# Police quadcopter with docking station

**Who needs it, and why**
- Police forces and city emergency services want a camera view of an incident before the first car arrives.
- The quadcopter lives on a station roof and is flown from the control room. Nobody goes up between flights.
- They buy by tender, so each figure below will be tested on delivery.

**Goals**
- Store, recharge, launch and receive the aircraft unattended.
- Day, zoom and thermal pictures, held steady from the horizon to straight down.

**Targets**
- 3,000 sets a year.
- Closed dock, with weather sensors and plugs but without cables: within 700 × 700 × 700 mm. Open: at most 1.6 m across.
- At most 45 kg with the aircraft, for a two-person lift.
- Aircraft under 2 kg at take-off. It carries 200 g, which may include a recovery parachute.
- 30 minutes in the air; ready again within 90 minutes.
- Dock fully open within 15 s.
- A landing 100 mm off in any direction still ends in a charge.
- A hand caught by a moving part feels at most 150 N.
- After a mains failure, the dock stays in contact for 4 hours.

**Site**
- Open roof, −20 to +45 °C, IP55, 1 kPa of snow on the closed dock.
- 230 V mains, 1,000 W at most; copper Ethernet; separate earth lead; M12 roof anchors.
- Emergency stop to EN ISO 13850.

**Cost**
- A premium product. Reliability and few roof visits outweigh the purchase price, but bids are still compared on it.

**Maker**
- An assembler of outdoor electronics and small aircraft, with machining, printing and test rooms. Its suppliers cover plastics, rubber, castings, forgings, composites, sheet metal, extrusions, circuit boards and harnesses.

# The design

**Loads that follow from the brief**

- Aircraft: 1.41 kg plus 200 g is 1.61 kg, so 15.8 N, or 3.95 N a rotor.
- Snow: 1 kPa × 0.583 × 0.285 m is 166 N on each half of the roof.

**Fitting a wide aircraft into a small box**

1. **The blades fold.** The rotors stand 360 mm apart across and sweep 279 mm, together 639 mm. The dock's end walls add 32.5 mm each: 704 mm before any plug. Fixed blades parked fore and aft would fit, but sensorless motors without brakes can't be relied on to find and hold that angle. Each rotor therefore carries two hinged blades.

2. **Two covers, not one lid.** A single lid of about 10 kg would need some 25 N m. Opened by 90°, its edge would stand 676 mm high, while the landed aircraft's rear blades turn at 413 mm. The edges of two half covers stand at 390 and 403 mm. A rubber lip on the right cover enters the left one, so the right cover shuts first and opens last.

**Getting from a rough landing to a charge**

3. **Slopes centre the aircraft.** A flat pad would need pushers with 100 mm of stroke, out in the rain. Instead, 33° slopes lead into a trough 96 mm wide; the aircraft slides if friction stays below 0.65. As the covers shut, acetal bumpers push the motor pods along the trough and leave 6.5 mm of play each way.

4. **Charging goes through the plastic.** Open contacts corrode, and a battery changer adds a robot that 90 minutes don't call for. The coils lie 10.4 mm apart. At 10 A, 7.8 Ah takes 47 minutes plus the taper.

5. **The closing covers fold the blades.** The rotors turn slowly forward, a blade that sticks out leans on a bevelled acetal sweeper, and the hub runs on. This saves a folding drive.

**Moving and carrying the covers**

6. **A screw actuator for each cover.** An open cover of about 5 kg, with its centre some 250 mm outside the hinge, needs 12.3 N m. A gearmotor with a brake would have to hang outside, since the hinge axis is only 21 mm from the side frame. The actuator stays mostly inside, and its screw locks itself. Its shortest lever is 53 mm, with the cover open: 230 N needed, 450 N allowed by the current limit, 1,000 N rated. The stroke used is 132 of 140 mm, 6.6 s at 20 mm/s.

7. **Metal carries, plastic covers.** Side frames, posts and pan are 3 mm 5052 sheet. The two actuators pull on posts bolted back to back, so with both covers open the level parts of their pulls cancel. In each cover, a 40 × 8 bar of 6061 links the rear hinge and the rod: 24 N m gives 64 MPa at a drilled section. A 30 × 8 bar along each cover's seam edge takes half the snow, 83 N, and sags 1.8 mm over 525 mm.

8. **Hinges.** Die-cast A380 hinges and clevises turn on 8 mm stainless pins in plastic bushes, which need no grease.

**Living on a roof**

9. **Rain is led out.** The trough drains at both ends. Water that enters the air vents drips into a tray with a spigot through the pan.

10. **Heat and cold.** A 250 W compressor or a 200 W heater runs, never both. Outside air for the condenser stays under its own hood.

**The aircraft**

11. **One cast deck** carries arms, boards and blower. The arms are hollow PA6-GF30 halves, bonded round their wires. At twice hover thrust, 7.9 N on a 191 mm lever over screws 12 mm apart pulls 126 N on a rear arm's outer screw.

12. **Rotors.** Hovering takes 81 W in theory, or about 31 W a shaft at 65% rotor efficiency. At an assumed 4,500 rpm that is 0.07 N m, against 0.08 rated and 0.14 peak. Direct drive needs no gears.

13. **Gimbal.** Three hollow-shaft motors pass the leads through the axes. An 80 g camera 5 mm off its axis needs 0.004 N m of the rated 0.02.

14. **Battery.** Four pouch cells, 115 Wh, slide in from the tail on tapered rails. A key stops an inverted pack before the contacts.

**Power and wiring**

- The 24 V, 25 A supply feeds compressor (10.5 A) and charger (9 A), which leaves 5.5 A. Two actuators and two fans take 3.7 A of it.
- The stop button's normally closed contacts feed the actuator bridges, so the controller stays live.
- Each cover's harness runs about 230 mm along the hinge line and takes the swing as twist.

**Making 3,000 a year**

- Moulded ASA: body, pad, covers, liners. Both covers come from one mould, and so do both liners; drilling makes the difference.
- Moulded PC-ABS and PA6-GF30: aircraft shells, arms, blades, battery case. Draft and even walls shape them.
- Die-cast A380: hinges, cabinet frame, door, deck. Only bores and threads are machined.
- Laser-cut 5052, bent where needed: frames, pan, gimbal brackets. The feet are bent from mild steel, and one shape serves all four corners.
- Also moulded PP air parts and acetal sliders, pressed rubber, die-cut film and foam, sawn bar, headed pins and four circuit boards.
- Bought: actuators, cooling unit, supply, charger and coils, computer, radios, gauges, rotor and gimbal motors, cells, camera, parachute.

**Assembly and service**

1. Build frames, cooling unit, supply and boards on the pan; lower the body shell over them.
2. Slide in the backup battery; fit cabinet, hinges and actuators, then the pad with its coil.
3. Build each cover aside, pin it to hinges and rod, plug in its harness.
4. Build the aircraft from the lower shell up; slide in its battery.
5. In service, breakers and buttons are behind the front door. With the left cover open, the backup battery leaves through a side hatch, after the hatch's four screws and one strap screw.

**Check against the brief**

- Closed size: met, 629 × 570 × 610 of 700 mm each way. Open: met, 1,373 of 1,600 mm with the wind gauge.
- Mass: met. The budget is 35.5 kg; the pieces add up to an estimated 38 of 45 kg.
- Aircraft: met, 1.61 of 2 kg with its full 200 g.
- Flight time: to be tested. Four shafts at 31 W and 80% motor efficiency, plus some 30 W of electronics, make 185 W; 90% of 115 Wh then lasts 34 minutes.
- Ready in 90 minutes: to be tested.
- Opening: met at the actuators' rated speed, 13.2 of 15 s even one cover after the other; at −20 °C to be tested.
- Landing error: to be tested. The feet still land on slope or trough, but beyond some 75 mm to the side both come down on one slope. An aircraft that settles there tips by 33°, and its lower blades strike the opposite slope, so it has to slide down level with its rotors still carrying; the flight control for that isn't in the model yet. From 19 mm off, one foot on a slope already tips it. At the bottom, 19 mm of side play lets the receiving coil overhang by 3 mm, and the play along the trough by up to 6.5 mm.
- Hand force: missed close to the hinges. Near shut, 150 N × 85 mm is 12.8 N m, which passes 150 N within 85 mm of the hinge, and the cover's weight adds to it. Toward open the limit rises to 24 N m. No set may ship until each cover has a pressure-sensitive lining, across its inner wall and along its hem, that stops and reverses it before a hand feels 150 N; how far from the hinge it must reach has to be worked out with the cover's weight included.
- Four hours' contact: to be tested. 122 usable Wh at about 25 W gives 4.9 hours warm. The heater is off then, and at −20 °C lead-acid yields about half: how far it cools has to be worked out, and the battery enlarged to suit.
- Snow: to be tested. The seam bars carry their half, but pass it on to the liners' plastic end walls, and the 3 mm roof skin between bar and side wall may sag by several millimetres; both need a sum that includes creep. The covers can't open under the full load, because the current limit comes first; whether they must is still to be asked of the buyer.
- IP55: to be tested. Hems and cheeks only overlap and may need seals; the open weep holes and drain admit IP5X's 1 mm wire and need screens.
- −20 to +45 °C: to be tested.
- Mains: met; even at 80% efficiency the supply's full 600 W draws 750 of 1,000 W. Ethernet, earth and M12 anchors: met by an RJ45 socket, an M8 screw and 13 mm slots.
- Emergency stop: to be tested to the standard. The aircraft hears of it only by radio; a way to stop rotors turning on the pad is still to be designed.
- Pictures: day, zoom and thermal from one module. The tilt range covers horizon and straight down; steadiness to be tested.
- Cost: not costed; to be priced before any bid.

Weak spots still open: each cover is driven at its rear end only, so it twists; how far must be calculated. There is no hard open stop; each cover needs one. A blade can be trapped if its rotor stands still while the covers shut, so the controller must first see all four turn. On the pad, the camera can't roll through its full range and must be held level.

The gravest: there is no hand release, so after a stop or a power failure the self-locking screw goes on holding a caught hand. Before release, each actuator needs a hand drive for its screw that a helper can reach from outside, which may cost another sealed opening. The model still lacks both this hand drive and the covers' pressure-sensitive lining.

design.py (build123d, millimetres) builds the pieces and their assembly, and ends with product, the parts list, where each made piece names the folder of its shop programs. Its other words: bodies: what moves as one, the first standing still; joins: how the copies of a body hold; joints: a tree, each at 0 in the pose drawn; loops: pins that close a linkage; cables: drawn only; order: each copy with the way it comes from, and how far; show: about six seconds of the product at work; yearly: how many are made in a year; spec: the ratings, loads, sizes and flows of such a product; drives: what moves each axis; tools: tool points with their payload; balances: it walks, flies, swims or balances. Part 1 of 5:

FILE: design.py
"""X runs from the cabinet to the back, y toward the cover that carries the wind gauge. Dock pieces are drawn in the dock's frame
cover pieces as they stand in the shut left cover, aircraft pieces about the middle of the rotors with the feet on z = 0."""

import math
from bisect import bisect
from functools import cache
from itertools import accumulate

from build123d import *


DRAFT = 0.0096  # 0.55 degrees, as a slope
BOTH = (1, -1)

# ---- Feet and frame
SHEET = 3
MAT_T = 4
FOOT_H, FOOT_IN, FOOT_OUT, FOOT_CORNER = 55, 130, 275, 24
FOOT_WALL, FOOT_TAB, FOOT_SCREW = (152, 268), 98, (110, 208)
ANCHOR_AT, ANCHOR_SLOT = 232, (40, 13)
FLOOR = FOOT_H + SHEET  # top of the base pan
FRAME_Y, FRAME_X, FRAME_TOP, FRAME_MID, FRAME_FLANGE = 249, 252, 293, 266, 221
FRAME_SCREWS = [(x, 231) for x in (-175, -60, 60, 175)]
POST_X, POST_WEB, POST_FOOT, POST_END = (199, 244), (200, 326), (14, 200), (70, 138)
POST_SCREWS, POST_TIE = [(232, 45), (232, 145)], (232, 82)  # into the pan, and through the side frame
CLINCH_HOLE = {3: 4.2, 4: 5.4, 5: 6.4, 6: 8.7}  # for self-clinching nuts, by their thread

# ---- Body shell and pad
BODY_X, BODY_Y, BODY_CORNER, BODY_TOP = 270, 255, 513, 296  # a corner's facet lies on x + y = BODY_CORNER
BODY_WALL = 4.4  # at the top; it thins downward by the core's draft
GUSSET = 454  # its free edge lies on x + y = GUSSET
PLINTH_Y, PLINTH_Z = 270, (92, 102)
NOTCH = [(50, 262), (112, BODY_TOP)]  # the rim dips under the trough's ends
PAD_TOP, PAD_WALL, PAD_BEVEL = 307, 3, 8
TROUGH_Z, TROUGH_HALF, TROUGH_END, SLOPE, RAMP = 283, 48, 220, 0.65, 0.37
HUMP_X, HUMP_Y, HUMP_DIAGONAL, HUMP_R = 250, 225, 345, 14
TENT_TOP, TENT_HALF, TENT_STEP = 362, 64, (246, 5)  # inside this x a tent is lower by so much
SCOOP_AT, SCOOP = (185, 135, 339), (84, 40, 3.5)
PAD_SCREWS = [(sx * 240, sy * 234, BODY_TOP) for sx in BOTH for sy in BOTH] + [(0, sy * 232, FRAME_MID) for sy in BOTH]
WELL_D = 10
SUPPLY_VENT_Y, RETURN_VENT_Y, COIL_Y = -100, -39, 20
PAD_FOAM = (2, 1.3)  # free and squeezed thickness
FILM = 0.2
HATCH_Z, HATCH, HATCH_WINDOW = 177, (180, 122), (158, 108)  # the backup battery slides out through it, over the open cover
SIDE_LAMP_Z, SIDE_LAMP_D = 247, 8
HARNESS_X, COUPLER_X, COUPLER_D, COUPLER_LONG = 150, 108, 12, 24  # coupler: IEC 61076-2-101 M12
TRIM, LAND = 1.5, 2  # sheet of hatch and slot plates, and the raised seats in which their screws get two diameters

# ---- Cabinet and front
FRONT = -BODY_X
CABINET_Y, CABINET_Z, CABINET_WALL = (-28, 227), (82, 289), 2
CABINET_SCREWS = [(y, z) for y in (-21, 220) for z in (106, 272)]
DOOR_Y, DOOR_Z, DOOR_DEEP = (-12, 210), (133, 256), 8
DOOR_SCREWS = [(-2, 142), (-2, 247)]
DOOR_AXIS, DOOR_EDGE, DOOR_SWING = (FRONT + 3.7, DOOR_Y[1] - 4.2), 1.5, 97.5
HANDLE_Y, HANDLE_Z = (7, 54), (163, 227)
FASCIA_X, FASCIA_Y, FASCIA_Z, FASCIA_R = -244, (5, 201), (143, 246), 11
DOOR_FOAM, CABINET_FOAM = (4, 2.7), (2, 1.4)  # free and squeezed thickness
SOCKET_Y, SOCKET_Z, SOCKET_D = (186, 12), 111, 20
STOP_AT = (FRONT, -130, 256)
PLATE_AT, PLATE = (-125.5, 135), (175, 106, 1)
SPACER, SPACER_BOSS = 80, 4
CHASSIS_X = FRONT + SPACER_BOSS + SPACER  # its front face
GUSSET_Y, GUSSET_X, CHASSIS_TOP = -38, -256, 282  # the chassis's gusset: its inner face and its toe
CHASSIS_SCREWS = [(-166, 60), (-166, 185), (-202, -52), (-246, -52)]
CHASSIS_TIES = [(-170, 170), (-170, 215)]  # through the side frame
CABLE_WAY, WAY_Y, SLOT_LOW, SLOT_HIGH = (190, 22), 100, 118, 262
CHASSIS_EARTH, CABINET_EARTH = (112, 84), (20, 154)
RAIL_Z, RAIL_Y, MODULE = 195, (20, 212), 18  # rail: EN 60715 TH 35 x 7.5
RAIL_SCREWS = [26, 206]
SURGE_Y, BREAKER_Y, MAINS_SWITCH_Y, BATTERY_SWITCH_Y, NET_SURGE_Y = 181, 153.5, 126, 90, 43
SERVICE_Y, SERVICE_BOARD, SERVICE_PITCH, SERVICE_X = 66.5, (26, 96), 86, -236
SERVICE_BUTTONS, SERVICE_LAMPS, SERVICE_USB, SERVICE_PLUG = [(-4, z) for z in (30, 19, 8)], [(8, z) for z in (-6, -14, -22, -30)], (-4, -29), (8, 20)
SERVICE_USB_C = (-4, -8)

# ---- Inside the body
BACKUP_Y, BACKUP = 167, (151, 98, 95)
BACKUP_Z, SHELF_LEG, SHELF_LEGS, SHELF_FOOT = 124, 80, (124, 196), 92  # the shelf's top; its legs' inner faces, their run in y, their screws
STRAP_T, STRAP_W, STRAP_AT, STRAP_HOOK = 2, 30, (40, 230), 12
COMPUTER_AT, COMPUTER, COMPUTER_PITCH = (-6, 190), (52, 96, 30), (36, 80)
RADIO_AT, RADIO, RADIO_PITCH = (-226, 130), (46, 60, 16), (30, 44)
SUPPLY_LIFT = 10  # clear of any water on the pan
SUPPLY_AT = (-118.5, -73)
SUPPLY_L = 225  # length
SUPPLY_W = 124  # width
SUPPLY_H = 41  # height
SUPPLY_HOLES = [[-75.0, -25.0], [-75.0, 25.0], [75.0, -25.0], [75.0, 25.0]]  # threaded holes in the base, x and y
SUPPLY_THREAD = 4  # their thread
SUPPLY_SCREW_IN = 4  # how deep a screw may enter the base
SUPPLY_ENDS = 9  # screw terminals
SUPPLY_PITCH = 9.5  # terminals, centre to centre
SUPPLY_STEP = 17  # length of the terminals' end
SUPPLY_VENTS = [15, 13]  # ventilation holes along and across
SUPPLY_VENT_X = 26.5  # middle of the ventilation holes
SUPPLY_FAN = [60]  # fan diameter; none if it cools by itself
CHARGER_AT, CHARGER, CHARGER_PITCH, CHARGER_LOAD = (8, 50), (110, 70, 32), (90, 50), (-39, 75)
FAN, FAN_T, FAN_PITCH, FAN_BORE, FAN_HUB = 120, 25, 105, 115.6, 42
HEATER_T, AIR_SLOT, AIR_PITCH = 10, 9, 12
CONDENSER_AT, COIL_BLOCK = (135, -130), 45
HOOD_Y, HOOD_W, HOOD_H, HOOD_WALL, HOOD_TAB, PIPE_X = (-195, 61), 130, 122, 2, 2.5, 100
HOOD_SCREWS = [(160, HOOD_Y[0] - 8), (160, HOOD_Y[1] + 8)]
BAFFLE_X, BAFFLE_Y, BAFFLE_LOW, BAFFLE_SCREWS = (60, 262), -73, 6, [(135, -60), (211, -60)]
WEEP_HOLES = [(0, 100), (-258, -100), (-258, 140), (258, -100), (258, 140)]
COMPRESSOR_AT, MOUNT_H, COMPRESSOR_FEET = (150, 128), 13.5, [(42 * math.cos(a), 42 * math.sin(a)) for a in (math.radians(d) for d in (60, 180, 300))]
TRAY_Y, TRAY_W, TRAY_H, TRAY_WALL = (-166, 6), 122, 9, 1.5
DUCT_Z = FLOOR + TRAY_WALL + SPACER + COIL_BLOCK + HEATER_T + FAN_T
DRAIN_AT, DRAIN_D = (0, -120), 16
EARTH_AT, EARTH_NUT, LUG_T, LUG_LONG, LUG_ANGLES = (-235, 88), 6.8, 0.8, 16, (30, -90, 150, 90, -30)
CONTROL_AT, CONTROL_BOARD, CONTROL_PITCH, BOARD_SPACER, BOARD_T = (100, 190), (130, 90), (120, 80), 10, 1.6
CONTROL_PLUGS = {"supply": (-46, -37), "backup": (-33, -37), "stop": (-21, -37), "right actuator": (4, -37), "left actuator": (36, -37),
                 "heater": (-42, 38), "service": (-14, 38), "right cover": (14, 38), "left cover": (38, 38),
                 "outer fan": (-59, -16), "inner fan": (-59, -3), "computer": (-59, 15), "side lamp": (-59, 29), "charger": (59, -12), "compressor": (59, 12), "frost probe": (59, 0)}

# ---- Covers
HINGE_Y, HINGE_Z, HINGE_X, COVER_SWING = 270, 121, 218, 90
COVER_X, COVER_Y, COVER_TOP, COVER_WALL, COVER_R, SEAM = 291.5, 285, 465, 3, 6, 1
CHEEK = [(164, 359), (218, 276)]  # the knees of the cheek's edge
COVER_HEM = [(218, 109), (250, 110), (COVER_Y, 126)]
LAMP_AT, LAMP = (272, 350), (17, 62)
WIND_AT, WIND_PCD, RAIN_AT, RAIN_PCD = (0, 200), 60, (185, 200), 126
INNER_Y, INNER_T, INNER_TOP, INNER_HEM = 271, 2, 452, 140  # the cover frame's inner faces
LINER_T, LINER_X, SKIRT_Z = 2.5, 259, 308
LINER_Y, CEILING = INNER_Y - LINER_T, INNER_TOP - LINER_T
SHELF = [(176, CEILING), (176, 356), (218, 346), (218, 330), (LINER_Y, 314)]
WALL_SCREWS = [(x, z) for x in (-110, 110) for z in (165, 280)]
HIDDEN_SCREWS = [(x, 420) for x in (-180, 0, 180)]
BAR_SCREWS, CEILING_NUTS = [(x, 17) for x in (-192, -96, 0, 96, 192)], [(x, 66) for x in (-192, -96, 96, 192)]
CEILING_SCREWS = BAR_SCREWS + CEILING_NUTS
ROOF_BAR, ROOF_BAR_Y, ROOF_TAPE = (534, 30, 8), 19, 2.4
LINER_LEAN, CHEEK_SCREWS = 0.008, [(17, 420), (130, 333)]
TENT_GAP, TENT_RELIEF = 3.9, 0.4  # the liner's face over a tent falls back outward at this slope, so that no blade tip can wedge on it
SWEEPER, SLIDER_WALL, SWEEPER_GAP, SWEEPER_Y, SWEEPER_SCREWS = (82, 19, 6), 2.5, 1, 32.4, [(s * 24, 13) for s in BOTH]
BUMPER_AT, BUMPER, BUMPER_PITCH = (200, 402), (100, 78, 5), (56, 36)
MODEM_AT, MODEM, MODEM_PITCH = (0, 130), (60, 72, 24), (70, 56)
CAMERA_AT, CAMERA_PITCH = (0, 45), 44
LIP_OUT, LIP_KNEE, LIP_IN, LIP_T, LIP_LEG, LIP_END, LIP_RAKE = 12, 1.5, 11, 6, 4, 370.2, 25
SEAM_FOAM = (5, 3)  # width and free thickness

# ---- Hinges and actuators
PIN_D, FORK_GAP, FORK_W, EYE_R = 8, 18, 30, 9
BASE, BASE_MIDDLE, BASE_PITCH, BASE_SCREW_Z = (55, 60), 136, 36, 150
LEAF_SCREWS = (153, 171)
CLEVIS_RISE, CLEVIS_PITCH, CLEVIS_T, CLEVIS_Z = 16, 42, 4, 216
HINGE_ARM, HINGE_ARM_Z, HINGE_ARM_SCREWS = (40, 8), (142, 426), (340, 416)
RAM_X = HINGE_X  # in line with the rear hinges
RAM_PIVOT = (SHEET + CLEVIS_RISE, 296)
RAM_EYE = (HINGE_Y + CLEVIS_Z - HINGE_Z, HINGE_Z + HINGE_Y - INNER_Y + CLEVIS_RISE)  # cover open
RAM_OUT = math.dist(RAM_PIVOT, RAM_EYE)  # the Hall counter stops the open cover, about 4 short of the end switch
RAM_STROKE = 140
RAM_IN = RAM_STROKE + 105  # about 4 less than at the shut cover, which the current limit stops on its seal
RAM_TUBE, RAM_NOSE, RAM_ROD, RAM_MOTOR, RAM_OFF = 33, RAM_IN - 26, 16, 38, 38
RAM_SLOT, RAM_SLOT_Z = (42, 80), 211
SLOT_WELL, SLOT_WELL_WALL, ROD_RISE, SHUTTER = (RAM_SLOT[0] - 0.4, RAM_SLOT[1] - 0.4, 50), 1.2, 32, (38, 50, 6)
SLOT_PLATE, SLOT_PLATE_Z = (60, 106), 220
SLOT_SCREWS = [(sx * 25.5, z) for sx in BOTH for z in (180, 264)]

# ---- Aircraft
HOVER = (0, -48, 541)
SKIN, RIM = 1.4, 60
BELLY = [(6, 33, -52, 98), (13, 38.5, -60, 104), (26, 40, -62, 106), (RIM, 41.5, -63, 108)]  # z, half width, tail, nose
BACK = [(RIM, 41.5, -63, 168), (73, 40, -61.5, 166), (83, 35, -55, 160), (88, 27, -46, 153)]
TOP = BACK[-1][0]
FOOT_X, CRAFT_FEET = 25, [(-42, -36), (50, 82)]  # each runs from y to y; the front ones are long skids
SHELL_SCREWS = [(sx * 36, y) for sx in BOTH for y in (-18, 37, 72)]
DECK_Z, DECK_T, DECK_BOSS = 57, 2.5, 63
DECK_TOP = DECK_Z + DECK_T
CARD, CARD_PITCH, CARD_T, ESC_Y, FLIGHT_Y = (60, 46), (53, 39), 1.2, 2, 51
MOTOR_PLUGS = {"battery": (0, 19), "flight board": (0, -19.5), "front right": (26.5, 8), "front left": (-26.5, 8), "rear right": (26.5, -8), "rear left": (-26.5, -8)}
FLIGHT_PLUGS = {"motor board": (0, -19.5), "gimbal": (0, 19.5), "upper cameras": (-26.5, 8), "lower cameras": (26.5, 8), "lamps": (26.5, -8), "antenna": (-26.5, -8), "parachute": (16, 19.5), "blower": (-16, -19.5),
                "radio": (15, -19.5), "battery": (-14.5, 19.5)}
ROTOR_X, ROTOR_Y, PROP_R = 180, 146, 139.5
ARMS = {"front": (169, 20.6, 130), "rear": (195, -35, 114)}  # length, sweep, height of the motor's seat
ARM_ROOT_Z, ARM_KNEE, ARM_SCREWS = 68.3, 26, (4, 16)
POD_R, POD_UP, POD_DOWN, POD_LAMP = 18.5, 9, 10, 11
MOTOR_D, MOTOR_H, MOTOR_PCD, BELL_T = 32, 16, 16, 4.7
FOLD_R, BLADE_ROOT, HUB_T, FOLD_STOP, FOLD_RANGE = 9, 4, 2.5, 7.5, (-106, 112)
BLADE = [(16, 10, 6, 3), (28, 19, 20, 2.6), (42, 27, 18, 2.3), (60, 28, 14, 2), (82, 25, 11, 1.8), (104, 20.5, 9, 1.6), (122, 16, 7.5, 1.4), (PROP_R - FOLD_R, 9, 7, 1.2)]  # from the pivot: place, chord, pitch angle, thickness
PACK, PACK_Z, PACK_Y, PACK_WALL = (60.4, 41), 34, (-63.5, 78), 1.2
CELL, CELL_SEAT = (53, 128, 8.4), 2
CELL_BANDS, BAND_W = [(35, 3), (112, 2)], 20  # foam round the cells: place along the pack, free thickness
GAP_PAD, GAP_PAD_X = (20, 28, 4), 15
RAIL_X, RAIL_END, PACK_PLAY, KEYWAY, RAMP_Y = 18, -48, 0.2, (3, 5, 9.5), 63
CATCH_Y, CATCH_X = -40, 43.8
SOCKET_PINS, SOCKET_GAP, SOCKET_REACH = 5, 0.8, 6.7  # the gap lets the pack overrun its latches
LEAD_HOLES = [(4.5, 80), (-4.5, 80), (-12.5, 80)]
FILTER_Y, FILTER_T, FILTER_Z = 75.5, 2.5, 81  # the thin leads pass it at this height
AIR_RADIO, AIR_RADIO_Y, FIN_BACK, FIN_ANTENNA = (30, 22, 4), -1, 68, (8, 0.6, 12)
BEACON_Y, BEACON_D = -47, 6
COIL_LONG = 84
DOME, DOME_WALL, DOME_Y, CHUTE_Y, CHUTE_PITCH, CHUTE_SEAT = (19, 16, 23), 1.2, -22, 81, 30, 2.4
VENT_W, VENT_TOP = 50, 74
TOP_EYES, NOSE_EYES, BELLY_EYES, EYE_D = [(sx * 24, 14) for sx in BOTH], [(sx * 16, 70) for sx in BOTH], [(sx * 11, 70) for sx in BOTH], 9

GIMBAL_AT, BAY_R = (0, 138, 28), 50
GIMBAL_T, PANCAKE_D, PANCAKE_H, PANCAKE_PITCH = 2, 22, 9, 14
CAMERA = (50, 38, 36)
YOKE_BACK, YOKE_RIGHT, PAN_Z = 29, 27, 38
YOKE_LEFT = CAMERA[0] / 2 + PANCAKE_H
ROLL_Y = -(YOKE_BACK + GIMBAL_T + PANCAKE_H)
DAMPING_Z, DAMPING_T = PAN_Z + GIMBAL_T + PANCAKE_H, 1.2
DAMPERS, DAMPER_LIP = [(sx * 17, sy * 11) for sx in BOTH for sy in BOTH], 2
ROLL_SWING, TILT_SWING, OVERRUN = 45, (-135, 45), 3  # degrees; the end stops lie the overrun beyond the swing
ROLL_STOP_W, TILT_STOP_D, TILT_STOP_R = 8, 3, 15

LOW = (Align.CENTER, Align.CENTER, Align.MIN)
HIGH = (Align.CENTER, Align.CENTER, Align.MAX)
CUT, KEEP = Mode.SUBTRACT, Mode.INTERSECT
X, Y, Z = Vector(1, 0, 0), Vector(0, 1, 0), Vector(0, 0, 1)


# ======== Features that many pieces share


def facing(point, way=Z):
    """A place on a face whose outward normal is way."""
    return Plane(point, z_dir=way).location


def grid(centre, pitch):
    return [(centre[0] + sx * pitch[0] / 2, centre[1] + sy * pitch[1] / 2) for sx in BOTH for sy in BOTH]


def ring(centre, pcd, count, start=0):
    return [(centre[0] + pcd / 2 * math.cos(a), centre[1] + pcd / 2 * math.sin(a)) for a in (math.radians(start + 360 * k / count) for k in range(count))]


def level(points, z, way=Z):
    return [facing((x, y, z), way) for x, y in points]


def block(xs, ys, zs, mode=Mode.ADD):
    with Locations((sum(xs) / 2, sum(ys) / 2, sum(zs) / 2)):
        Box(*(abs(b - a) for a, b in (xs, ys, zs)), mode=mode)


def holes(places, d, depth):
    with Locations(*places):
        Cylinder(d / 2, depth, align=HIGH, mode=CUT)


def sunk_holes(places, depth):
    """For M3 screws ISO 10642."""
    with Locations(*places):
        CounterSinkHole(1.7, 3.36, depth, 90)


def pegs(places, d, height, taper=0, mode=Mode.ADD):
    """Round bosses that stand on the places, d across at the foot, drafted by taper degrees."""
    with Locations(*places):
        if taper:
            Cone(d / 2, d / 2 - height * math.tan(math.radians(taper)), height, align=LOW, mode=mode)
        else:
            Cylinder(d / 2, height, align=LOW, mode=mode)


def prism(plane, points, start, end, radius=0):
    """The outline on the plane, drawn from start to end along its normal."""
    face = Face(Wire.make_polygon([(u, v, 0) for u, v in points]))
    if radius:
        face = face.fillet_2d(radius, face.vertices())
    return Solid.extrude(plane.offset(start) * face, plane.z_dir * (end - start))


def tapered(plane, size, radius, height, shrink):
    """A rounded rectangle on the plane, lofted to one that is smaller by shrink all round."""
    with BuildPart() as pad:
        for rise, less in ((0, 0), (height, shrink)):
            with BuildSketch(plane.offset(rise)):
                RectangleRounded(size[0] - 2 * less, size[1] - 2 * less, max(radius - less, 0.4))
        loft()
    return pad.part


def faceted(faces, inset=0, radius=0):
    """The convex body behind faces, each (point, outward normal), moved in by inset, its edges rounded."""
    with BuildPart() as body:
        Box(1600, 1600, 1600)
        for point, normal in faces:
            way = Vector(normal).normalized()
            split(bisect_by=Plane(Vector(point) - way * inset, z_dir=way), keep=Keep.BOTTOM)
        if radius:
            fillet(body.edges(), radius)
    return body.part


def mirrored(faces, x=True, y=False):
    """The faces with their mirror images."""
    flips = [(sx, sy) for sx in (BOTH if x else (1,)) for sy in (BOTH if y else (1,))]
    return list(dict.fromkeys(((sx * p[0], sy * p[1], p[2]), (sx * n[0], sy * n[1], n[2])) for p, n in faces for sx, sy in flips))


def bend(centre, a, b, length, t):
    """A right-angle bend of inside radius t about centre, between the sheets whose outsides face a and b."""
    with BuildPart() as quarter:
        with BuildSketch(Plane(centre, x_dir=a, z_dir=a.cross(b))):
            Circle(2 * t)
            Circle(t, mode=CUT)
            Rectangle(2 * t, 2 * t, align=(Align.MIN, Align.MIN), mode=KEEP)
        extrude(amount=length / 2, both=True)
    return quarter.part


def middle(pair):
    return sum(pair) / 2


def span(pair):
    return abs(pair[1] - pair[0])


def on_front(ys, zs, x=FRONT):
    """The plane in the middle of a field of the dock's front; its normal points into the dock."""
    return Plane((x, middle(ys), middle(zs)), x_dir=Y, z_dir=X)


def on_wall(x, y, z, way=1):
    """A plane on a side wall; its normal points along way in y."""
    return Plane((x, y, z), x_dir=X, z_dir=Y * way)


PLAN_XZ = Plane(origin=(0, 0, 0), x_dir=X, z_dir=-Y)  # outlines in x and z; the normal is -y


# ======== Feet and frame

QUARTERS = [Rot(0, 0, a) for a in (0, 90, 180, 270)]
SIDES = {1: Location(), -1: Rot(0, 0, 180)}  # the right side is the left one turned about the middle
FOOT_HOLES = [FOOT_SCREW, FOOT_SCREW[::-1]]
FOOT_BOLTS = [q * p for q in QUARTERS for p in level(FOOT_HOLES, FLOOR)]
FRAME_BOLTS = [s * p for s in SIDES.values() for p in level(FRAME_SCREWS, FLOOR + SHEET)]
SHELF_SCREWS = grid((0, middle(SHELF_LEGS)), (2 * SHELF_FOOT, span(SHELF_LEGS) - 24))
COMPRESSOR_SCREWS = [(COMPRESSOR_AT[0] + x, COMPRESSOR_AT[1] + y) for x, y in COMPRESSOR_FEET]
EVAPORATOR_SCREWS = grid((0, SUPPLY_VENT_Y), (FAN_PITCH, FAN_PITCH))
CONDENSER_SCREWS = grid(CONDENSER_AT, (FAN_PITCH, FAN_PITCH))
SUPPLY_SCREWS, CHARGER_SCREWS = [(SUPPLY_AT[0] - y, SUPPLY_AT[1] + x) for x, y in SUPPLY_HOLES], grid(CHARGER_AT, CHARGER_PITCH)
BASE_SCREWS = [(sx * HINGE_X + s * BASE_PITCH / 2, BASE_SCREW_Z) for sx in BOTH for s in BOTH]
POST_FEET = [(x, s * y) for s in BOTH for x, y in POST_SCREWS]
PAN_NUTS = [(p.position.X, p.position.Y) for p in FRAME_BOLTS] + POST_FEET + CHASSIS_SCREWS + SHELF_SCREWS + HOOD_SCREWS + COMPRESSOR_SCREWS + EVAPORATOR_SCREWS
CHASSIS_NUTS = CABINET_SCREWS + [(y, RAIL_Z) for y in RAIL_SCREWS] + [CHASSIS_EARTH]
TAB_TOPS = [facing((x, y, FRAME_TOP if x else z)) for x, y, z in PAD_SCREWS if y > 0]
TIE_SCREWS = [facing((x, FRAME_Y, z), Y) for x, z in CHASSIS_TIES]
COMPUTER_SCREWS = [facing((CHASSIS_X, y, z), -X) for y, z in grid(COMPUTER_AT, COMPUTER_PITCH)]
RADIO_SCREWS = [facing((x, GUSSET_Y, z), Y) for x, z in grid(RADIO_AT, RADIO_PITCH)]


def sole(z, t):
    """The plate that a foot stands on, with its anchor slot and levelling holes."""
    a, b = FOOT_IN + 2 * SHEET, FOOT_OUT
    with BuildPart() as plate:
        add(prism(Plane.XY, [(a, a), (b, a), (b, b - FOOT_CORNER), (b - FOOT_CORNER, b), (a, b)], z, z + t))
        with BuildSketch(Plane.XY.offset(z)):
            with Locations((ANCHOR_AT, ANCHOR_AT)):
                SlotOverall(*ANCHOR_SLOT, rotation=45)
            with Locations((165, 260), (260, 165), (222, 260), (260, 222)):
                Circle(3.5)
            with Locations((172, 172)):
                Circle(13)
        extrude(amount=t, mode=CUT)
    return plate.part


def make_foot():
    """Symmetric about its diagonal, so that one piece serves all four corners."""
    t, low, high, mid, length = SHEET, MAT_T + 2 * SHEET, FOOT_H - 2 * SHEET, middle(FOOT_WALL), span(FOOT_WALL)
    with BuildPart() as leg:
        add(bend((FOOT_IN + 2 * t, mid, low), -X, -Z, length, t))
        block((FOOT_IN, FOOT_IN + t), FOOT_WALL, (low, high))
        add(bend((FOOT_IN - t, mid, high), X, Z, length, t))
        block((FOOT_TAB, FOOT_IN - t), FOOT_WALL, (FOOT_H - t, FOOT_H))
        holes(level([FOOT_SCREW], FOOT_H), CLINCH_HOLE[6], t)
    with BuildPart() as foot:
        add(sole(MAT_T, t))
        add(leg.part)
        add(leg.part.mirror(Plane((0, 0, 0), z_dir=(1, -1, 0))))
    return foot.part


def make_foot_mat():
    return sole(0, MAT_T)


def make_base_pan():
    x, y, corner = BODY_X - 0.5, PLINTH_Y - 0.5, BODY_CORNER - 1
    with BuildPart() as pan:
        with BuildSketch(Plane.XY.offset(FOOT_H)) as outline:
            Rectangle(2 * x, 2 * y)
            chamfer(outline.vertices(), x + y - corner)
            with Locations(CONDENSER_AT):  # warm air leaves downward
                for k in range(-4, 5):
                    with Locations((0, k * AIR_PITCH)):
                        SlotOverall(2 * math.sqrt((FAN_BORE / 2) ** 2 - (k * AIR_PITCH) ** 2), AIR_SLOT, mode=CUT)
            with Locations(*[(CONDENSER_AT[0], HOOD_Y[1] - 10 - k * AIR_PITCH) for k in range(9)]):  # outside air enters the hood
                SlotOverall(HOOD_W - 12, AIR_SLOT, mode=CUT)
        extrude(amount=SHEET)
        holes(FOOT_BOLTS, 6.6, SHEET)
        holes(level(SUPPLY_SCREWS + CHARGER_SCREWS + CONDENSER_SCREWS + BAFFLE_SCREWS, FLOOR), 4.5, SHEET)
        holes(level(PAN_NUTS, FLOOR), CLINCH_HOLE[4], SHEET)
        holes(level(WEEP_HOLES, FLOOR), 4, SHEET)
        holes(level([DRAIN_AT], FLOOR), DRAIN_D, SHEET)
        holes(level([EARTH_AT], FLOOR), 9, SHEET)
    return pan.part


def make_side_frame():
    t, inner = SHEET, FRAME_Y - 2 * SHEET
    low, top, mid = FLOOR + 2 * t, FRAME_TOP - 2 * t, FRAME_MID - 2 * t
    half = [(FRAME_X, low), (FRAME_X, top), (135, top), (60, mid)]
    with BuildPart() as frame:
        add(prism(PLAN_XZ, half + [(-x, z) for x, z in half[::-1]], -FRAME_Y, t - FRAME_Y))
        add(bend((0, inner, low), Y, -Z, 480, t))
        block((-240, 240), (FRAME_FLANGE, inner), (FLOOR, FLOOR + t))
        for xs, z in (((222, FRAME_X), top), ((-FRAME_X, -222), top), ((-15, 15), mid)):  # tabs that carry the pad
            add(bend((middle(xs), inner, z), Y, Z, span(xs), t))
            block(xs, (FRAME_FLANGE, inner), (z + t, z + 2 * t))
        with BuildSketch(on_wall(0, FRAME_Y, 0, -1)):
            with Locations((0, HATCH_Z)):
                RectangleRounded(HATCH_WINDOW[0] + 6, HATCH_WINDOW[1] + 6, 6)
            with Locations(*[(s * RAM_X, RAM_SLOT_Z + 1) for s in BOTH]):
                RectangleRounded(RAM_SLOT[0] + 2, RAM_SLOT[1] + 4, 4)
            with Locations(*[(s * POST_TIE[0], POST_TIE[1]) for s in BOTH], *CHASSIS_TIES):
                Circle(2.25)
            with Locations(*[(s * COUPLER_X, HINGE_Z) for s in BOTH]):
                Circle(11)
            with Locations((0, SIDE_LAMP_Z)):
                Circle(SIDE_LAMP_D / 2 + 1)
            with Locations(*BASE_SCREWS):
                Circle(CLINCH_HOLE[5] / 2)
        extrude(amount=t, mode=CUT)
        holes(level(FRAME_SCREWS, FLOOR + t), 4.5, t)
        holes(TAB_TOPS, CLINCH_HOLE[4], t)
    return frame.part


def make_left_post():
    """A gusset on the pan, tied to the side frame. The two posts stand back to back and carry the actuators' clevises between them."""
    t, (inner, x), end = SHEET, POST_X, FRAME_Y - SHEET
    low, lap = FLOOR + 2 * t, POST_TIE[0] - 10
    with BuildPart() as post:
        add(prism(Plane.YZ, [(2 * t, low), (end - 2 * t, low), (end - 2 * t, POST_END[1]), (20, POST_WEB[1]), (2 * t, POST_WEB[1])], x + t, x + 2 * t))
        add(bend((x, 2 * t, middle(POST_WEB)), -Y, X, span(POST_WEB), t))
        block((inner, x), (0, t), POST_WEB)
        add(bend((x, middle(POST_FOOT), low), X, -Z, span(POST_FOOT), t))
        block((lap, x), POST_FOOT, (FLOOR, FLOOR + t))
        add(bend((x, end - 2 * t, middle(POST_END)), X, Y, span(POST_END), t))
        block((lap, x), (end - t, end), POST_END)
        holes(level(POST_SCREWS, FLOOR + t), 4.5, t)
        holes([facing((RAM_X, t, RAM_PIVOT[1] + s * CLEVIS_PITCH / 2), Y) for s in BOTH], 5.5, t)
        holes([facing((POST_TIE[0], end, POST_TIE[1]), Y)], CLINCH_HOLE[4], t)
    return post.part


def make_right_post():
    with BuildPart() as post:
        add(make_left_post().mirror(Plane.XZ))
    return post.part


def make_chassis():
    """Stands on the pan; one edge is tied to the side frame, the other is braced by a gusset."""
    t, back, low, knee, top = SHEET, CHASSIS_X + SHEET, FLOOR + 2 * SHEET, 92, CHASSIS_TOP
    left, right, tie, toe = FRAME_Y - 3 * t, GUSSET_Y + t, (158, top), (GUSSET_X, CHASSIS_X - t)
    with BuildPart() as chassis:
        add(prism(Plane.YZ, [(40, low), (205, low), (left, knee), (left, top), (right, top), (right, knee), (20, knee)], CHASSIS_X, back))
        add(bend((back + t, 122.5, low), -X, -Z, 165, t))
        block((back + t, -154), (40, 205), (FLOOR, FLOOR + t))
        add(bend((back + t, left, middle(tie)), -X, Y, span(tie), t))
        block((back + t, -160), (left + t, left + 2 * t), tie)
        add(bend((toe[1], right, middle((knee, top))), X, -Y, top - knee, t))
        add(prism(PLAN_XZ, [(toe[1], low), (toe[1], top), (toe[1] - 20, top), (toe[0], 170), (toe[0], low)], -GUSSET_Y, t - GUSSET_Y))
        add(bend((middle(toe), GUSSET_Y - 2 * t, low), Y, -Z, span(toe), t))
        block(toe, (GUSSET_Y - 24, GUSSET_Y - 2 * t), (FLOOR, FLOOR + t))
        with BuildSketch(Plane.YZ.offset(CHASSIS_X)):  # cable ways
            with Locations((WAY_Y, SLOT_HIGH), (WAY_Y, SLOT_LOW)):
                SlotOverall(*CABLE_WAY)
        extrude(amount=t, mode=CUT)
        holes(level(CHASSIS_SCREWS, FLOOR + t) + COMPUTER_SCREWS + RADIO_SCREWS, 4.5, t)
        holes([facing((back, y, z), X) for y, z in CHASSIS_NUTS] + [p * Pos(0, 0, -t) for p in TIE_SCREWS], CLINCH_HOLE[4], t)
        holes([facing((back, y, z), X) for y, z in grid(CONTROL_AT, CONTROL_PITCH)], CLINCH_HOLE[3], t)
    return chassis.part


def make_battery_shelf():
    """Holds the backup battery level with the hatch's sill, between two guides and against a back wall."""
    t, x, under, mid = STRAP_T, SHELF_LEG, BACKUP_Z - STRAP_T, middle(SHELF_LEGS)
    back, guide, guides = BACKUP_Y - BACKUP[1] / 2 - 3 * t, BACKUP[0] / 2 + t, (SHELF_LEGS[1] + 8, FRAME_Y - 2 * SHEET)
    with BuildPart() as shelf:
        block((t - x, x - t), (back + t, SHELF_LEGS[1]), (under, BACKUP_Z))
        block((t - guide, guide - t), (SHELF_LEGS[1], guides[1]), (under, BACKUP_Z))
        for s in BOTH:
            add(bend((s * (x - t), mid, under - t), X * s, Z, span(SHELF_LEGS), t))
            block((s * x, s * (x + t)), SHELF_LEGS, (FLOOR + 2 * t, under - t))
            add(bend((s * (x + 2 * t), mid, FLOOR + 2 * t), X * -s, -Z, span(SHELF_LEGS), t))
            block((s * (x + 2 * t), s * (SHELF_FOOT + 7)), SHELF_LEGS, (FLOOR, FLOOR + t))
            add(bend((s * (guide - t), middle(guides), BACKUP_Z + t), X * s, -Z, span(guides), t))
            block((s * guide, s * (guide + t)), guides, (BACKUP_Z + t, BACKUP_Z + 12))
        add(bend((0, back + t, BACKUP_Z + t), -Y, -Z, 130, t))
        block((-65, 65), (back - t, back), (BACKUP_Z + t, BACKUP_Z + STRAP_HOOK + 10))
        with BuildSketch(on_wall(STRAP_AT[0], back, BACKUP_Z + STRAP_HOOK + t, -1)):  # the strap hooks in here
            Rectangle(STRAP_W + 1, t + 1, align=(Align.CENTER, Align.MAX))
        extrude(amount=t, mode=CUT)
        holes(level(SHELF_SCREWS, FLOOR + t), 4.5, t)
        holes(level([STRAP_AT], BACKUP_Z), CLINCH_HOLE[4], t)
    return shelf.part


def make_battery_strap():
    """Hooks into the shelf's back wall. Its one screw lies just behind the hatch; without it, the strap draws the battery out."""
    t, y, top, screw_y = STRAP_T, BACKUP[1] / 2 + 0.2, BACKUP[2], STRAP_AT[1] - BACKUP_Y
    xs = (-STRAP_W / 2, STRAP_W / 2)
    with BuildPart() as strap:
        block(xs, (t - y, y - t), (top, top + t))
        for s, low in zip(BOTH, (0, STRAP_HOOK)):
            add(bend((0, s * (y - t), top - t), Y * s, Z, STRAP_W, t))
            block(xs, (s * y, s * (y + t)), (low + 2 * t, top - t))
            add(bend((0, s * (y + 2 * t), low + 2 * t), Y * -s, -Z, STRAP_W, t))
            block(xs, (s * (y + 2 * t), s * (screw_y + 8)), (low, low + t))
        holes(level([(0, screw_y)], t), 4.5, t)
    return strap.part


def make_air_baffle():
    """Hangs under the pan between the condenser's outlet and its intake."""
    t, under = STRAP_T, FOOT_H - STRAP_T
    with BuildPart() as baffle:
        block(BAFFLE_X, (BAFFLE_Y + t, BAFFLE_Y + 22), (under, FOOT_H))
        add(bend((middle(BAFFLE_X), BAFFLE_Y + t, under - t), -Y, Z, span(BAFFLE_X), t))
        block(BAFFLE_X, (BAFFLE_Y - t, BAFFLE_Y), (BAFFLE_LOW, under - t))
        holes(level(BAFFLE_SCREWS, FOOT_H), CLINCH_HOLE[4], t)
    return baffle.part


def tray_body(inset):
    with BuildPart() as body:
        add(tapered(Plane((0, middle(TRAY_Y), TRAY_H), x_dir=X, z_dir=-Z), (TRAY_W - 2 * inset, span(TRAY_Y) - 2 * inset), 6 - inset, TRAY_H - inset, 0.3))
        pegs(level([DRAIN_AT], inset, -Z), DRAIN_D - 0.4 - 2 * inset, 12 + inset, 1)
    return body.part


def make_drip_tray():
    """Lies under the evaporator and both vents; its spigot leads condensate and rain out through the pan."""
    with BuildPart() as tray:
        add(tray_body(0))
        add(tray_body(TRAY_WALL), mode=CUT)
        holes(level(EVAPORATOR_SCREWS, TRAY_WALL), 4.5, TRAY_WALL)
    return tray.part


DUCT_H, DUCT_MOUTH = TROUGH_Z - PAD_WALL - 0.5 - DUCT_Z, 41


def make_air_duct():
    """Leads the cooled air from the inner fan up to the supply vent."""
    wall, low, high = 2, FAN_BORE / 2, DUCT_MOUTH
    with BuildPart() as duct:
        with BuildSketch():
            RectangleRounded(FAN, FAN, 6)
        extrude(amount=wall)
        Cone(low + wall, high + wall, DUCT_H, align=LOW)
        Cone(low, high, DUCT_H, align=LOW, mode=CUT)
        block((-FAN / 2, FAN / 2), (-FAN / 2, FAN / 2), (0, DUCT_H), KEEP)
        holes(level(grid((0, 0), (FAN_PITCH, FAN_PITCH)), wall), 4.5, wall)
    return duct.part


def hood_body(inset):
    return tapered(Plane.XY, (HOOD_W - 2 * inset, span(HOOD_Y) - 2 * inset), 5.5 - inset, HOOD_H - inset, 2.2)


def pipe_notch():
    """Pipes and fan lead pass here; cork tape stops the rest."""
    x, y = PIPE_X - CONDENSER_AT[0], span(HOOD_Y) / 2
    return prism(PLAN_XZ, [(x - 12, -1), (x + 12, -1), (x + 11.5, 11), (x - 11.5, 11)], -y - 30, 5 - y)


def make_condenser_hood():
    """Keeps the outside air, which passes condenser and fan, apart from the cooled air in the dock."""
    tabs = [(x - CONDENSER_AT[0], y - middle(HOOD_Y)) for x, y in HOOD_SCREWS]
    with BuildPart() as hood:
        add(hood_body(0))
        for x, y in tabs:
            add(tapered(Plane((x, y - math.copysign(3, y), 0)), (24, 20), 4, HOOD_TAB, 0.1))
        add([hood_body(HOOD_WALL), pipe_notch()], mode=CUT)
        holes(level(tabs, HOOD_TAB), 5, HOOD_TAB)
    return hood.part


# ======== Body shell, pad and what sits on them

PLATE_SCREWS = grid(PLATE_AT, (PLATE[0] - 11, PLATE[1] - 11))
HATCH_SCREWS = grid((0, HATCH_Z), (HATCH[0] - 9, HATCH[1] - 26))
PLATE_PILOTS = [facing((FRONT, y, z), -X) for y, z in PLATE_SCREWS] + [facing((x, BODY_Y, z), Y) for x, z in HATCH_SCREWS] + [facing((RAM_X + x, s * BODY_Y, z), Y * s) for s in BOTH for x, z in SLOT_SCREWS]


def body_room():
    """The room inside the body shell, open downward."""
    w, top = BODY_WALL, BODY_TOP
    walls = [((BODY_X - w, 0, top), (1, 0, DRAFT)), ((BODY_CORNER - w * math.sqrt(2), 0, top), (1, 1, DRAFT * math.sqrt(2)))]
    upper = walls + [((0, BODY_Y - w, top), (0, 1, DRAFT)), ((0, 0, top + 20), (0, 0, 1))]
    plinth = walls + [((0, PLINTH_Y - 2.7, PLINTH_Z[0]), (0, 1, DRAFT)), ((0, PLINTH_Y, PLINTH_Z[0] - 3.3), (0, span(PLINTH_Z), PLINTH_Y - BODY_Y))]
    with BuildPart() as room:
        add(faceted(mirrored(upper, y=True)))
        add(faceted(mirrored(plinth, y=True)))
        block((-400, 400), (-400, 400), (FLOOR - 20, top + 20), KEEP)
    return room.part


def rim_line(far, lift=0):
    """The body shell's rim in x and z, raised by lift and closed through the height far."""
    half = [(x, z + lift) for x, z in NOTCH + [(400, BODY_TOP)]] + [(400, far)]
    return prism(PLAN_XZ, half + [(-x, z) for x, z in half[::-1]], -400, 400)


def plate_seat(plane, size, radius):
    """The rim on which a plate lies."""
    with BuildPart() as rim:
        add(tapered(plane, size, radius, LAND, 0.1))
        add(tapered(plane, (size[0] - 3.2, size[1] - 3.2), radius - 1.6, LAND, -0.1), mode=CUT)
    return rim.part


def make_body_shell():
    walls = [((BODY_X, 0, 0), (1, 0, 0)), ((BODY_CORNER, 0, 0), (1, 1, 0)), ((0, 0, FLOOR), (0, 0, -1))]
    upper = walls + [((0, BODY_Y, 0), (0, 1, 0)), ((0, 0, BODY_TOP), (0, 0, 1))]
    plinth = walls + [((0, PLINTH_Y, 0), (0, 1, 0)), ((0, PLINTH_Y, PLINTH_Z[0]), (0, span(PLINTH_Z), PLINTH_Y - BODY_Y))]
    deep, plate = BODY_WALL + 0.2, Plane((FRONT, *PLATE_AT), x_dir=Y, z_dir=-X)
    with BuildPart() as shell:
        add(faceted(mirrored(upper, y=True)))
        add(faceted(mirrored(plinth, y=True)))
        add(body_room(), mode=CUT)
        add([plate_seat(plate, PLATE[:2], 4), plate_seat(on_wall(0, BODY_Y, HATCH_Z), HATCH, 12), *(plate_seat(on_wall(RAM_X, s * BODY_Y, SLOT_PLATE_Z, s), SLOT_PLATE, 4) for s in BOTH)])
        pegs(PLATE_PILOTS, 5, LAND, 3)
        for sx in BOTH:  # corner gussets, clamped between pad and frame
            for sy in BOTH:
                corner = [(GUSSET - BODY_Y + 1, BODY_Y - 1), (BODY_CORNER - BODY_Y - 1, BODY_Y - 1), (BODY_X - 1, BODY_CORNER - BODY_X - 1), (BODY_X - 1, GUSSET - BODY_X + 1)]
                add(prism(Plane.XY, [(sx * x, sy * y) for x, y in corner], FRAME_TOP, BODY_TOP))
        add(rim_line(400), mode=CUT)
        holes([facing(p) for p in PAD_SCREWS if p[0]], 4.5, SHEET)
        add(tapered(on_front(CABINET_Y, CABINET_Z), (span(CABINET_Y) + 2 * CABINET_FOAM[1], span(CABINET_Z) + 2 * CABINET_FOAM[1]), 8 + CABINET_FOAM[1], deep, 0.15), mode=CUT)
        holes([facing(STOP_AT, -X)], 22.3, deep)  # IEC 60947-5-1 panel hole
        holes([p * Pos(0, 0, LAND) for p in PLATE_PILOTS], 1.8, deep + LAND)
        for side in BOTH:
            wall = lambda x, z: on_wall(x, side * BODY_Y, z, -side)
            for sx in BOTH:
                add(tapered(wall(sx * HINGE_X, BASE_MIDDLE), (BASE[0] + 2, BASE[1] + 2), 3, deep, 0.15), mode=CUT)
            add(tapered(wall(RAM_X, RAM_SLOT_Z), RAM_SLOT, 4, deep, 0.15), mode=CUT)
            holes([facing((-COUPLER_X, side * BODY_Y, HINGE_Z), Y * side)], COUPLER_D + 0.2, deep)
        holes([facing((0, BODY_Y, SIDE_LAMP_Z), Y)], SIDE_LAMP_D + 0.2, deep)
        add(tapered(on_wall(0, BODY_Y, HATCH_Z, -1), HATCH_WINDOW, 4, deep, 0.15), mode=CUT)
    return shell.part


HUMP_FACE = Vector(0.62, 0.62, 0.48).normalized()
TENT_FACE = tuple(Vector(0, TENT_TOP - PAD_TOP, TENT_HALF).normalized())


def trough(inset, end=0):
    """What the landing slopes cut away; end = 1 or -1 gives the ramp that drains that end."""
    fall = end * RAMP
    floor = [((0, end * TROUGH_END, TROUGH_Z), (0, -fall, -1)), ((TROUGH_HALF, end * TROUGH_END, TROUGH_Z), (SLOPE, -fall, -1))]
    return faceted(mirrored(floor), -inset)


@cache
def pad_body(inset):
    """The pad as a solid, open downward; with an inset, the room under it."""
    edge = PAD_TOP - PAD_BEVEL
    sides = [((BODY_X, 0, BODY_TOP), (1, 0, 0.03)), ((0, BODY_Y, NOTCH[0][1]), (0, 1, 0.012)), ((BODY_CORNER, 0, BODY_TOP), (1, 1, 0.04))]
    bevels = [((BODY_X, 0, edge), (1, 0, 1)), ((0, BODY_Y, edge), (0, 1, 1)), ((BODY_CORNER, 0, edge + 1.5), (1, 1, math.sqrt(2)))]
    slab = sides + bevels + [((0, 0, PAD_TOP), (0, 0, 1)), ((0, 0, 240 - 2 * inset), (0, 0, -1))]
    hump = [((HUMP_X, 0, PAD_TOP), (71, 0, 40)), ((0, HUMP_Y, PAD_TOP), (0, 0.87, 0.49)), ((HUMP_DIAGONAL, 0, PAD_TOP), tuple(HUMP_FACE)), ((0, 0, 420), (0, 0, 1)), ((0, 0, 0), (0, 0, -1))]
    landing = Plane((TROUGH_HALF, 0, TROUGH_Z), z_dir=(-SLOPE, 0, 1)).offset(-inset)
    tents = [[((0, 0, top), TENT_FACE), ((BODY_X - 2, 0, edge + 2), (1, 0, 0.06)), ((x, 0, top), (-1, 0, 0.1)), ((0, 0, edge + 1 - 2 * inset), (0, 0, -1))]
             for x, top in ((TENT_STEP[0], TENT_TOP), (205, TENT_TOP - TENT_STEP[1]))]
    length, height, depth = SCOOP
    with BuildPart() as slope:
        add(faceted(mirrored(hump, y=True), inset))
        fillet([e for e in slope.edges() if e.bounding_box().size.Z > 1], 4 * HUMP_R - inset)
        split(bisect_by=landing, keep=Keep.BOTTOM)
        fillet(slope.faces().filter_by(landing).edges(), HUMP_R - inset)
        split(bisect_by=Plane.XY.offset(edge - inset))
        for s in BOTH:
            way = Vector(HUMP_FACE.X, s * HUMP_FACE.Y, HUMP_FACE.Z)
            face = Plane(Vector(SCOOP_AT[0], s * SCOOP_AT[1], SCOOP_AT[2]) + way * (0.5 - inset), x_dir=(1, -s, 0), z_dir=-way)
            add(tapered(face, (length + inset, height + inset), 16, depth + 0.5, 8), mode=CUT)
        for tent in tents:
            add(faceted(mirrored(tent, x=False, y=True), inset))
    with BuildPart() as body:
        add(faceted(mirrored(slab, y=True), inset))
        add(trough(inset), mode=CUT)
        add([slope.part, slope.part.rotate(Axis.Z, 180)])
        for end in BOTH:
            add(trough(inset, end), mode=CUT)
    return body.part


def make_pad():
    with BuildPart() as pad:
        add(pad_body(0))
        add(pad_body(PAD_WALL), mode=CUT)
        add(rim_line(200, PAD_FOAM[1]), mode=CUT)
        for p in PAD_SCREWS:  # screw wells
            with BuildPart():
                pegs([facing(p)], WELL_D + 4, 16, -1)
                add(pad_body(PAD_WALL / 2), mode=KEEP)
        pegs([facing((x, y, z + PAD_WALL)) for x, y, z in PAD_SCREWS], WELL_D - 0.2, 16, -1, CUT)
        holes([facing((x, y, z + PAD_WALL)) for x, y, z in PAD_SCREWS], 4.5, PAD_WALL)
        under = Plane((0, RETURN_VENT_Y, TROUGH_Z - PAD_WALL), x_dir=X, z_dir=-Z)
        add(tapered(under, (31, 33), 2.5, 4, 0.1))  # from this collar rain drips into the tray
        add(tapered(under, (27.6, 29.6), 1, 4, -0.1), mode=CUT)
        with BuildSketch(Plane.XY.offset(TROUGH_Z)):
            with Locations((0, SUPPLY_VENT_Y)):
                with GridLocations(15, 9, 4, 6):
                    RectangleRounded(12, 5.5, 1)
            with Locations((0, RETURN_VENT_Y)):
                with GridLocations(15, 11, 2, 3):
                    RectangleRounded(12, 7, 1)
        extrude(amount=-PAD_WALL, mode=CUT)
    return pad.part

def make_pad_cap():
    with BuildPart() as cap:
        Cylinder(WELL_D / 2 + 0.3, 4.5, align=LOW)
        chamfer(cap.edges().group_by(Axis.Z)[0], 0.5)
        holes([facing((0, 0, 0), -Z)], 6, 2.5)
    return cap.part


def film(points):
    with BuildPart() as marker:
        with BuildSketch():
            Polygon(*points, align=None)
        extrude(amount=FILM, dir=Z)
    return marker.part


CORNER_MARKER_AT = (243, 239)


def make_corner_marker():
    """The aircraft finds the pad by four of these."""
    return film([(0, -17), (-17, 0), (-127, 0), (0, -127)])


def make_side_marker():
    return film([(0, -62), (59, 0), (0, 62)])


def make_heading_marker():
    return film([(-12, 17), (0, -18), (12, 17)])


def make_centre_marker():
    half = [(14, 6), (14, 37), (26, 37), (26, -37), (14, -37), (14, -6)]
    return film(half + [(-x, y) for x, y in half[::-1]])


def make_rating_plate():
    with BuildPart() as plate:
        with BuildSketch():
            RectangleRounded(*PLATE[:2], 4)
        extrude(amount=PLATE[2])
        holes(level([(y - PLATE_AT[0], z - PLATE_AT[1]) for y, z in PLATE_SCREWS], PLATE[2]), 2.5, PLATE[2])
    return plate.part


def make_hatch():
    with BuildPart() as hatch:
        with BuildSketch():
            RectangleRounded(*HATCH, 12)
        extrude(amount=TRIM)
        holes(level([(x, z - HATCH_Z) for x, z in HATCH_SCREWS], TRIM), 2.5, TRIM)
    return hatch.part


def make_slot_plate():
    with BuildPart() as plate:
        with BuildSketch():
            RectangleRounded(*SLOT_PLATE, 4)
            with Locations((0, RAM_SLOT_Z - SLOT_PLATE_Z)):
                RectangleRounded(*RAM_SLOT, 4, mode=CUT)
        extrude(amount=TRIM)
        holes(level([(x, z - SLOT_PLATE_Z) for x, z in SLOT_SCREWS], TRIM), 2.5, TRIM)
    return plate.part


NOSE_FACE = Plane((0, *RAM_PIVOT), x_dir=-X, z_dir=Vector(0, *RAM_EYE) - Vector(0, *RAM_PIVOT)).offset(RAM_NOSE + 1)  # just clear of the actuator's tube, cover open


def slot_well_body(inset):
    (wide, high, deep), mouth = SLOT_WELL, BODY_Y + LAND
    with BuildPart() as body:
        for run in (0, deep):
            less, rise = inset + run * DRAFT, -run * NOSE_FACE.z_dir.Z / NOSE_FACE.z_dir.Y
            with BuildSketch(on_wall(0, mouth - run, RAM_SLOT_Z + rise / 2)):
                RectangleRounded(wide - 2 * less, high - 2 * less - rise, 4 - less)
        loft()
        split(bisect_by=NOSE_FACE.offset(inset))
    return body.part


def make_slot_well():
    """Lines a rod slot; its floor runs under the rod and sheds rain outward. The rod swings in a slit in its back, which the tube's nose and the shutter close while the cover is open."""
    with BuildPart() as well:
        add(slot_well_body(0))
        add(tapered(on_wall(0, BODY_Y + LAND, RAM_SLOT_Z, -1), (RAM_SLOT[0] + 3.4, RAM_SLOT[1] + 2.6), 4, LAND, 0.05))
        add(slot_well_body(SLOT_WELL_WALL), mode=CUT)
        with BuildSketch(NOSE_FACE):
            with Locations((0, ROD_RISE / 2)):
                RectangleRounded(RAM_ROD + 6, RAM_ROD + ROD_RISE + 8.8, 3)
        extrude(amount=2 * SLOT_WELL_WALL, dir=Y, mode=CUT)
    return well.part


def make_slot_shutter():
    """Rides on the nose of an actuator's tube."""
    wide, high, thick = SHUTTER
    with BuildPart() as shutter:
        with BuildSketch():
            Rectangle(wide, high, align=(Align.CENTER, Align.MIN))
            Circle(RAM_TUBE / 2 + 0.05, mode=CUT)
        extrude(amount=thick)
    return shutter.part


# ======== Cabinet

SERVICE_SCREWS = [(SERVICE_Y, RAIL_Z + s * SERVICE_PITCH / 2) for s in BOTH]
DOOR_PINS = [facing((*DOOR_AXIS, z), Z * s) for z, s in zip(DOOR_Z, (-1, 1))]
LEDGE_X, DOOR_PIN_SEAT, DOOR_PIN_DEEP = FRONT + DOOR_DEEP, 7.5, 11


def cabinet_casting():
    w, door, well = CABINET_WALL, (span(DOOR_Y) + 1.6, span(DOOR_Z) + 1.6), (span(FASCIA_Y), span(FASCIA_Z))
    sunk = FASCIA_X - LEDGE_X
    with BuildPart() as frame:
        add(tapered(on_front(CABINET_Y, CABINET_Z), (span(CABINET_Y), span(CABINET_Z)), 8, w, 0.1))
        add(tapered(on_front(DOOR_Y, DOOR_Z), (door[0] + 2 * w + 1, door[1] + 2 * w + 1), 7, DOOR_DEEP + w, 0.5))
        add(tapered(on_front(FASCIA_Y, FASCIA_Z, LEDGE_X), (well[0] + 2 * w + 1, well[1] + 2 * w + 1), FASCIA_R + w, sunk + w, 1))
        for z, s in zip(DOOR_Z, (-1, 1)):  # hinge pads
            add(tapered(Plane((FRONT + w, DOOR_AXIS[1], z + s * 4), x_dir=Y, z_dir=X), (9, 5.6), 1, 6, 0.3))
        pegs([facing((FRONT + w, y, z), X) for y, z in CABINET_SCREWS], 9, SPACER_BOSS - w, 3)
        pegs([facing((LEDGE_X + w, y, z), X) for y, z in DOOR_SCREWS], 8, 5, 3)
        pegs([facing((FASCIA_X + w, y, z), X) for y, z in SERVICE_SCREWS], 6.8, SERVICE_X - FASCIA_X - w, 3)
        pegs([facing((FASCIA_X + w, *CABINET_EARTH), X)], 8.8, SERVICE_X - FASCIA_X - w, 3)
        add(tapered(on_front(DOOR_Y, DOOR_Z), door, 4.8, DOOR_DEEP, 0.4), mode=CUT)
        add(tapered(on_front(FASCIA_Y, FASCIA_Z, LEDGE_X), well, FASCIA_R, sunk, 0.9), mode=CUT)
        with BuildSketch(Plane.YZ.offset(FASCIA_X)):  # DIN 43880: fronts 45 high
            for ys in ((MAINS_SWITCH_Y - MODULE, SURGE_Y + MODULE), (BATTERY_SWITCH_Y - MODULE / 2, BATTERY_SWITCH_Y + MODULE / 2), (NET_SURGE_Y - MODULE / 2, NET_SURGE_Y + MODULE / 2)):
                with Locations((middle(ys), RAIL_Z)):
                    RectangleRounded(span(ys) + 1, 46, 0.5)
            with Locations(*[(MAINS_SWITCH_Y + s * 9, RAIL_Z + 33) for s in BOTH]):  # test terminals
                Circle(4)
        extrude(amount=w, mode=CUT)
        with BuildSketch(Plane((FASCIA_X + w, SERVICE_Y, RAIL_Z), x_dir=-Y, z_dir=-X)):
            with Locations(*SERVICE_BUTTONS):
                Circle(3.5)
            with Locations(*SERVICE_LAMPS):
                Circle(1.5)
            with Locations(SERVICE_USB):
                RectangleRounded(9, 17, 1.5)
            with Locations(SERVICE_USB_C):
                RectangleRounded(7.5, 13.5, 3)
        extrude(amount=w, mode=CUT)
        holes([facing((FRONT, y, SOCKET_Z), -X) for y in SOCKET_Y], SOCKET_D + 0.4, w)
    return frame.part


def make_cabinet_frame():
    with BuildPart() as frame:
        add(cabinet_casting())
        holes([facing((FRONT, y, z), -X) for y, z in CABINET_SCREWS], 4.5, SPACER_BOSS)
        holes([facing((LEDGE_X, y, z), -X) for y, z in DOOR_SCREWS], 4, CABINET_WALL + 5)  # M4
        holes([facing((SERVICE_X, y, z), X) for y, z in SERVICE_SCREWS], 3, SERVICE_X - FASCIA_X)  # M3
        holes([facing((SERVICE_X, *CABINET_EARTH), X)], 4, SERVICE_X - FASCIA_X)  # M4
        holes([p * Pos(0, 0, DOOR_PIN_SEAT) for p in DOOR_PINS], 2.98, DOOR_PIN_SEAT)
    return frame.part


def seal_band(x, height, shrink=0):
    """The band round the fascia's well on which the door seals, from x toward the dock."""
    with BuildPart() as band:
        for grow, lean, mode in ((5, shrink, Mode.ADD), (1, -shrink, CUT)):
            add(tapered(on_front(FASCIA_Y, FASCIA_Z, x), (span(FASCIA_Y) + 2 * grow, span(FASCIA_Z) + 2 * grow), FASCIA_R + grow, height, lean), mode=mode)
    return band.part


def door_casting():
    w, size, handle = CABINET_WALL, (span(DOOR_Y), span(DOOR_Z)), (span(HANDLE_Y), span(HANDLE_Z))
    with BuildPart() as door:
        add(tapered(on_front(DOOR_Y, DOOR_Z, FRONT + DOOR_EDGE), size, 4, DOOR_DEEP - DOOR_EDGE, 0.3))
        add(tapered(Plane((FRONT + DOOR_EDGE, middle(DOOR_Y), middle(DOOR_Z)), x_dir=Y, z_dir=-X), size, 4, DOOR_EDGE, DOOR_EDGE))
        add(tapered(Plane((LEDGE_X, middle(DOOR_Y), middle(DOOR_Z)), x_dir=Y, z_dir=-X), (size[0] - 4.4, size[1] - 4.4), 2.4, DOOR_DEEP - w, 0.35), mode=CUT)
        add(tapered(on_front(HANDLE_Y, HANDLE_Z), (handle[0] + 2 * w + 1, handle[1] + 2 * w + 1), 7, 12, 3.4))
        add(tapered(on_front(HANDLE_Y, HANDLE_Z), handle, 5, 10, 3), mode=CUT)
        add(tapered(Plane((FRONT + 10.5, HANDLE_Y[0] + 11, middle(HANDLE_Z)), x_dir=Y, z_dir=-X), (4, handle[1] - 3), 1, 10, 0.7))  # finger rib
        for z, s in zip(DOOR_Z, (1, -1)):  # hinge pads
            add(tapered(Plane((FRONT + w, DOOR_AXIS[1] - 0.2, z + s * 5.5), x_dir=Y, z_dir=X), (6.6, 9), 1, DOOR_DEEP - w - 0.5, 0.3))
        pegs([facing((FRONT + w, y, z), X) for y, z in DOOR_SCREWS], 10, DOOR_DEEP - w, 3)
        add(seal_band(FRONT + w, DOOR_DEEP - w - DOOR_FOAM[1], 0.2))
        split(bisect_by=Plane((LEDGE_X, DOOR_AXIS[1] - 0.4, 0), z_dir=(1, 0.9, 0)), keep=Keep.BOTTOM)  # room to swing
    return door.part


def make_door():
    with BuildPart() as door:
        add(door_casting())
        holes([facing((FRONT, y, z), -X) for y, z in DOOR_SCREWS], 4.5, DOOR_DEEP)
        holes(DOOR_PINS, 3.1, DOOR_PIN_DEEP)
    return door.part


# ======== Covers

ROOF = Plane((0, 0, COVER_TOP), x_dir=X, z_dir=(0, DRAFT, 1))
CORNER_FACE = ((289, 246, 0), (39, 33, 0))
WIND_SCREWS, RAIN_SCREWS = ring(WIND_AT, WIND_PCD, 4, 45), ring(RAIN_AT, RAIN_PCD, 6, 30)
GAUGE_PLACES = [ROOF.location * Pos(x, y) for x, y in WIND_SCREWS + RAIN_SCREWS]
ARM_THREADS = [*LEAF_SCREWS, *(CLEVIS_Z + s * CLEVIS_PITCH / 2 for s in BOTH), *HINGE_ARM_SCREWS]
BUMPER_SCREWS = [p for s in BOTH for p in grid((s * BUMPER_AT[0], BUMPER_AT[1]), BUMPER_PITCH)]
SENSOR_SCREWS = grid(MODEM_AT, MODEM_PITCH) + [(CAMERA_AT[0] + s * CAMERA_PITCH / 2, CAMERA_AT[1]) for s in BOTH]


def on_cheek(side, y, z, up=Z):
    """A plane on the liner's end wall; its normal points into the wall."""
    normal = Vector(side, LINER_LEAN, LINER_LEAN)
    return Plane((side * (LINER_X - LINER_LEAN * (y + z - CEILING)), y, z), x_dir=Vector(up).cross(normal), z_dir=normal)


SWEEPER_Z = TENT_TOP + (SWEEPER_GAP - SWEEPER_Y * TENT_FACE[1]) / TENT_FACE[2]
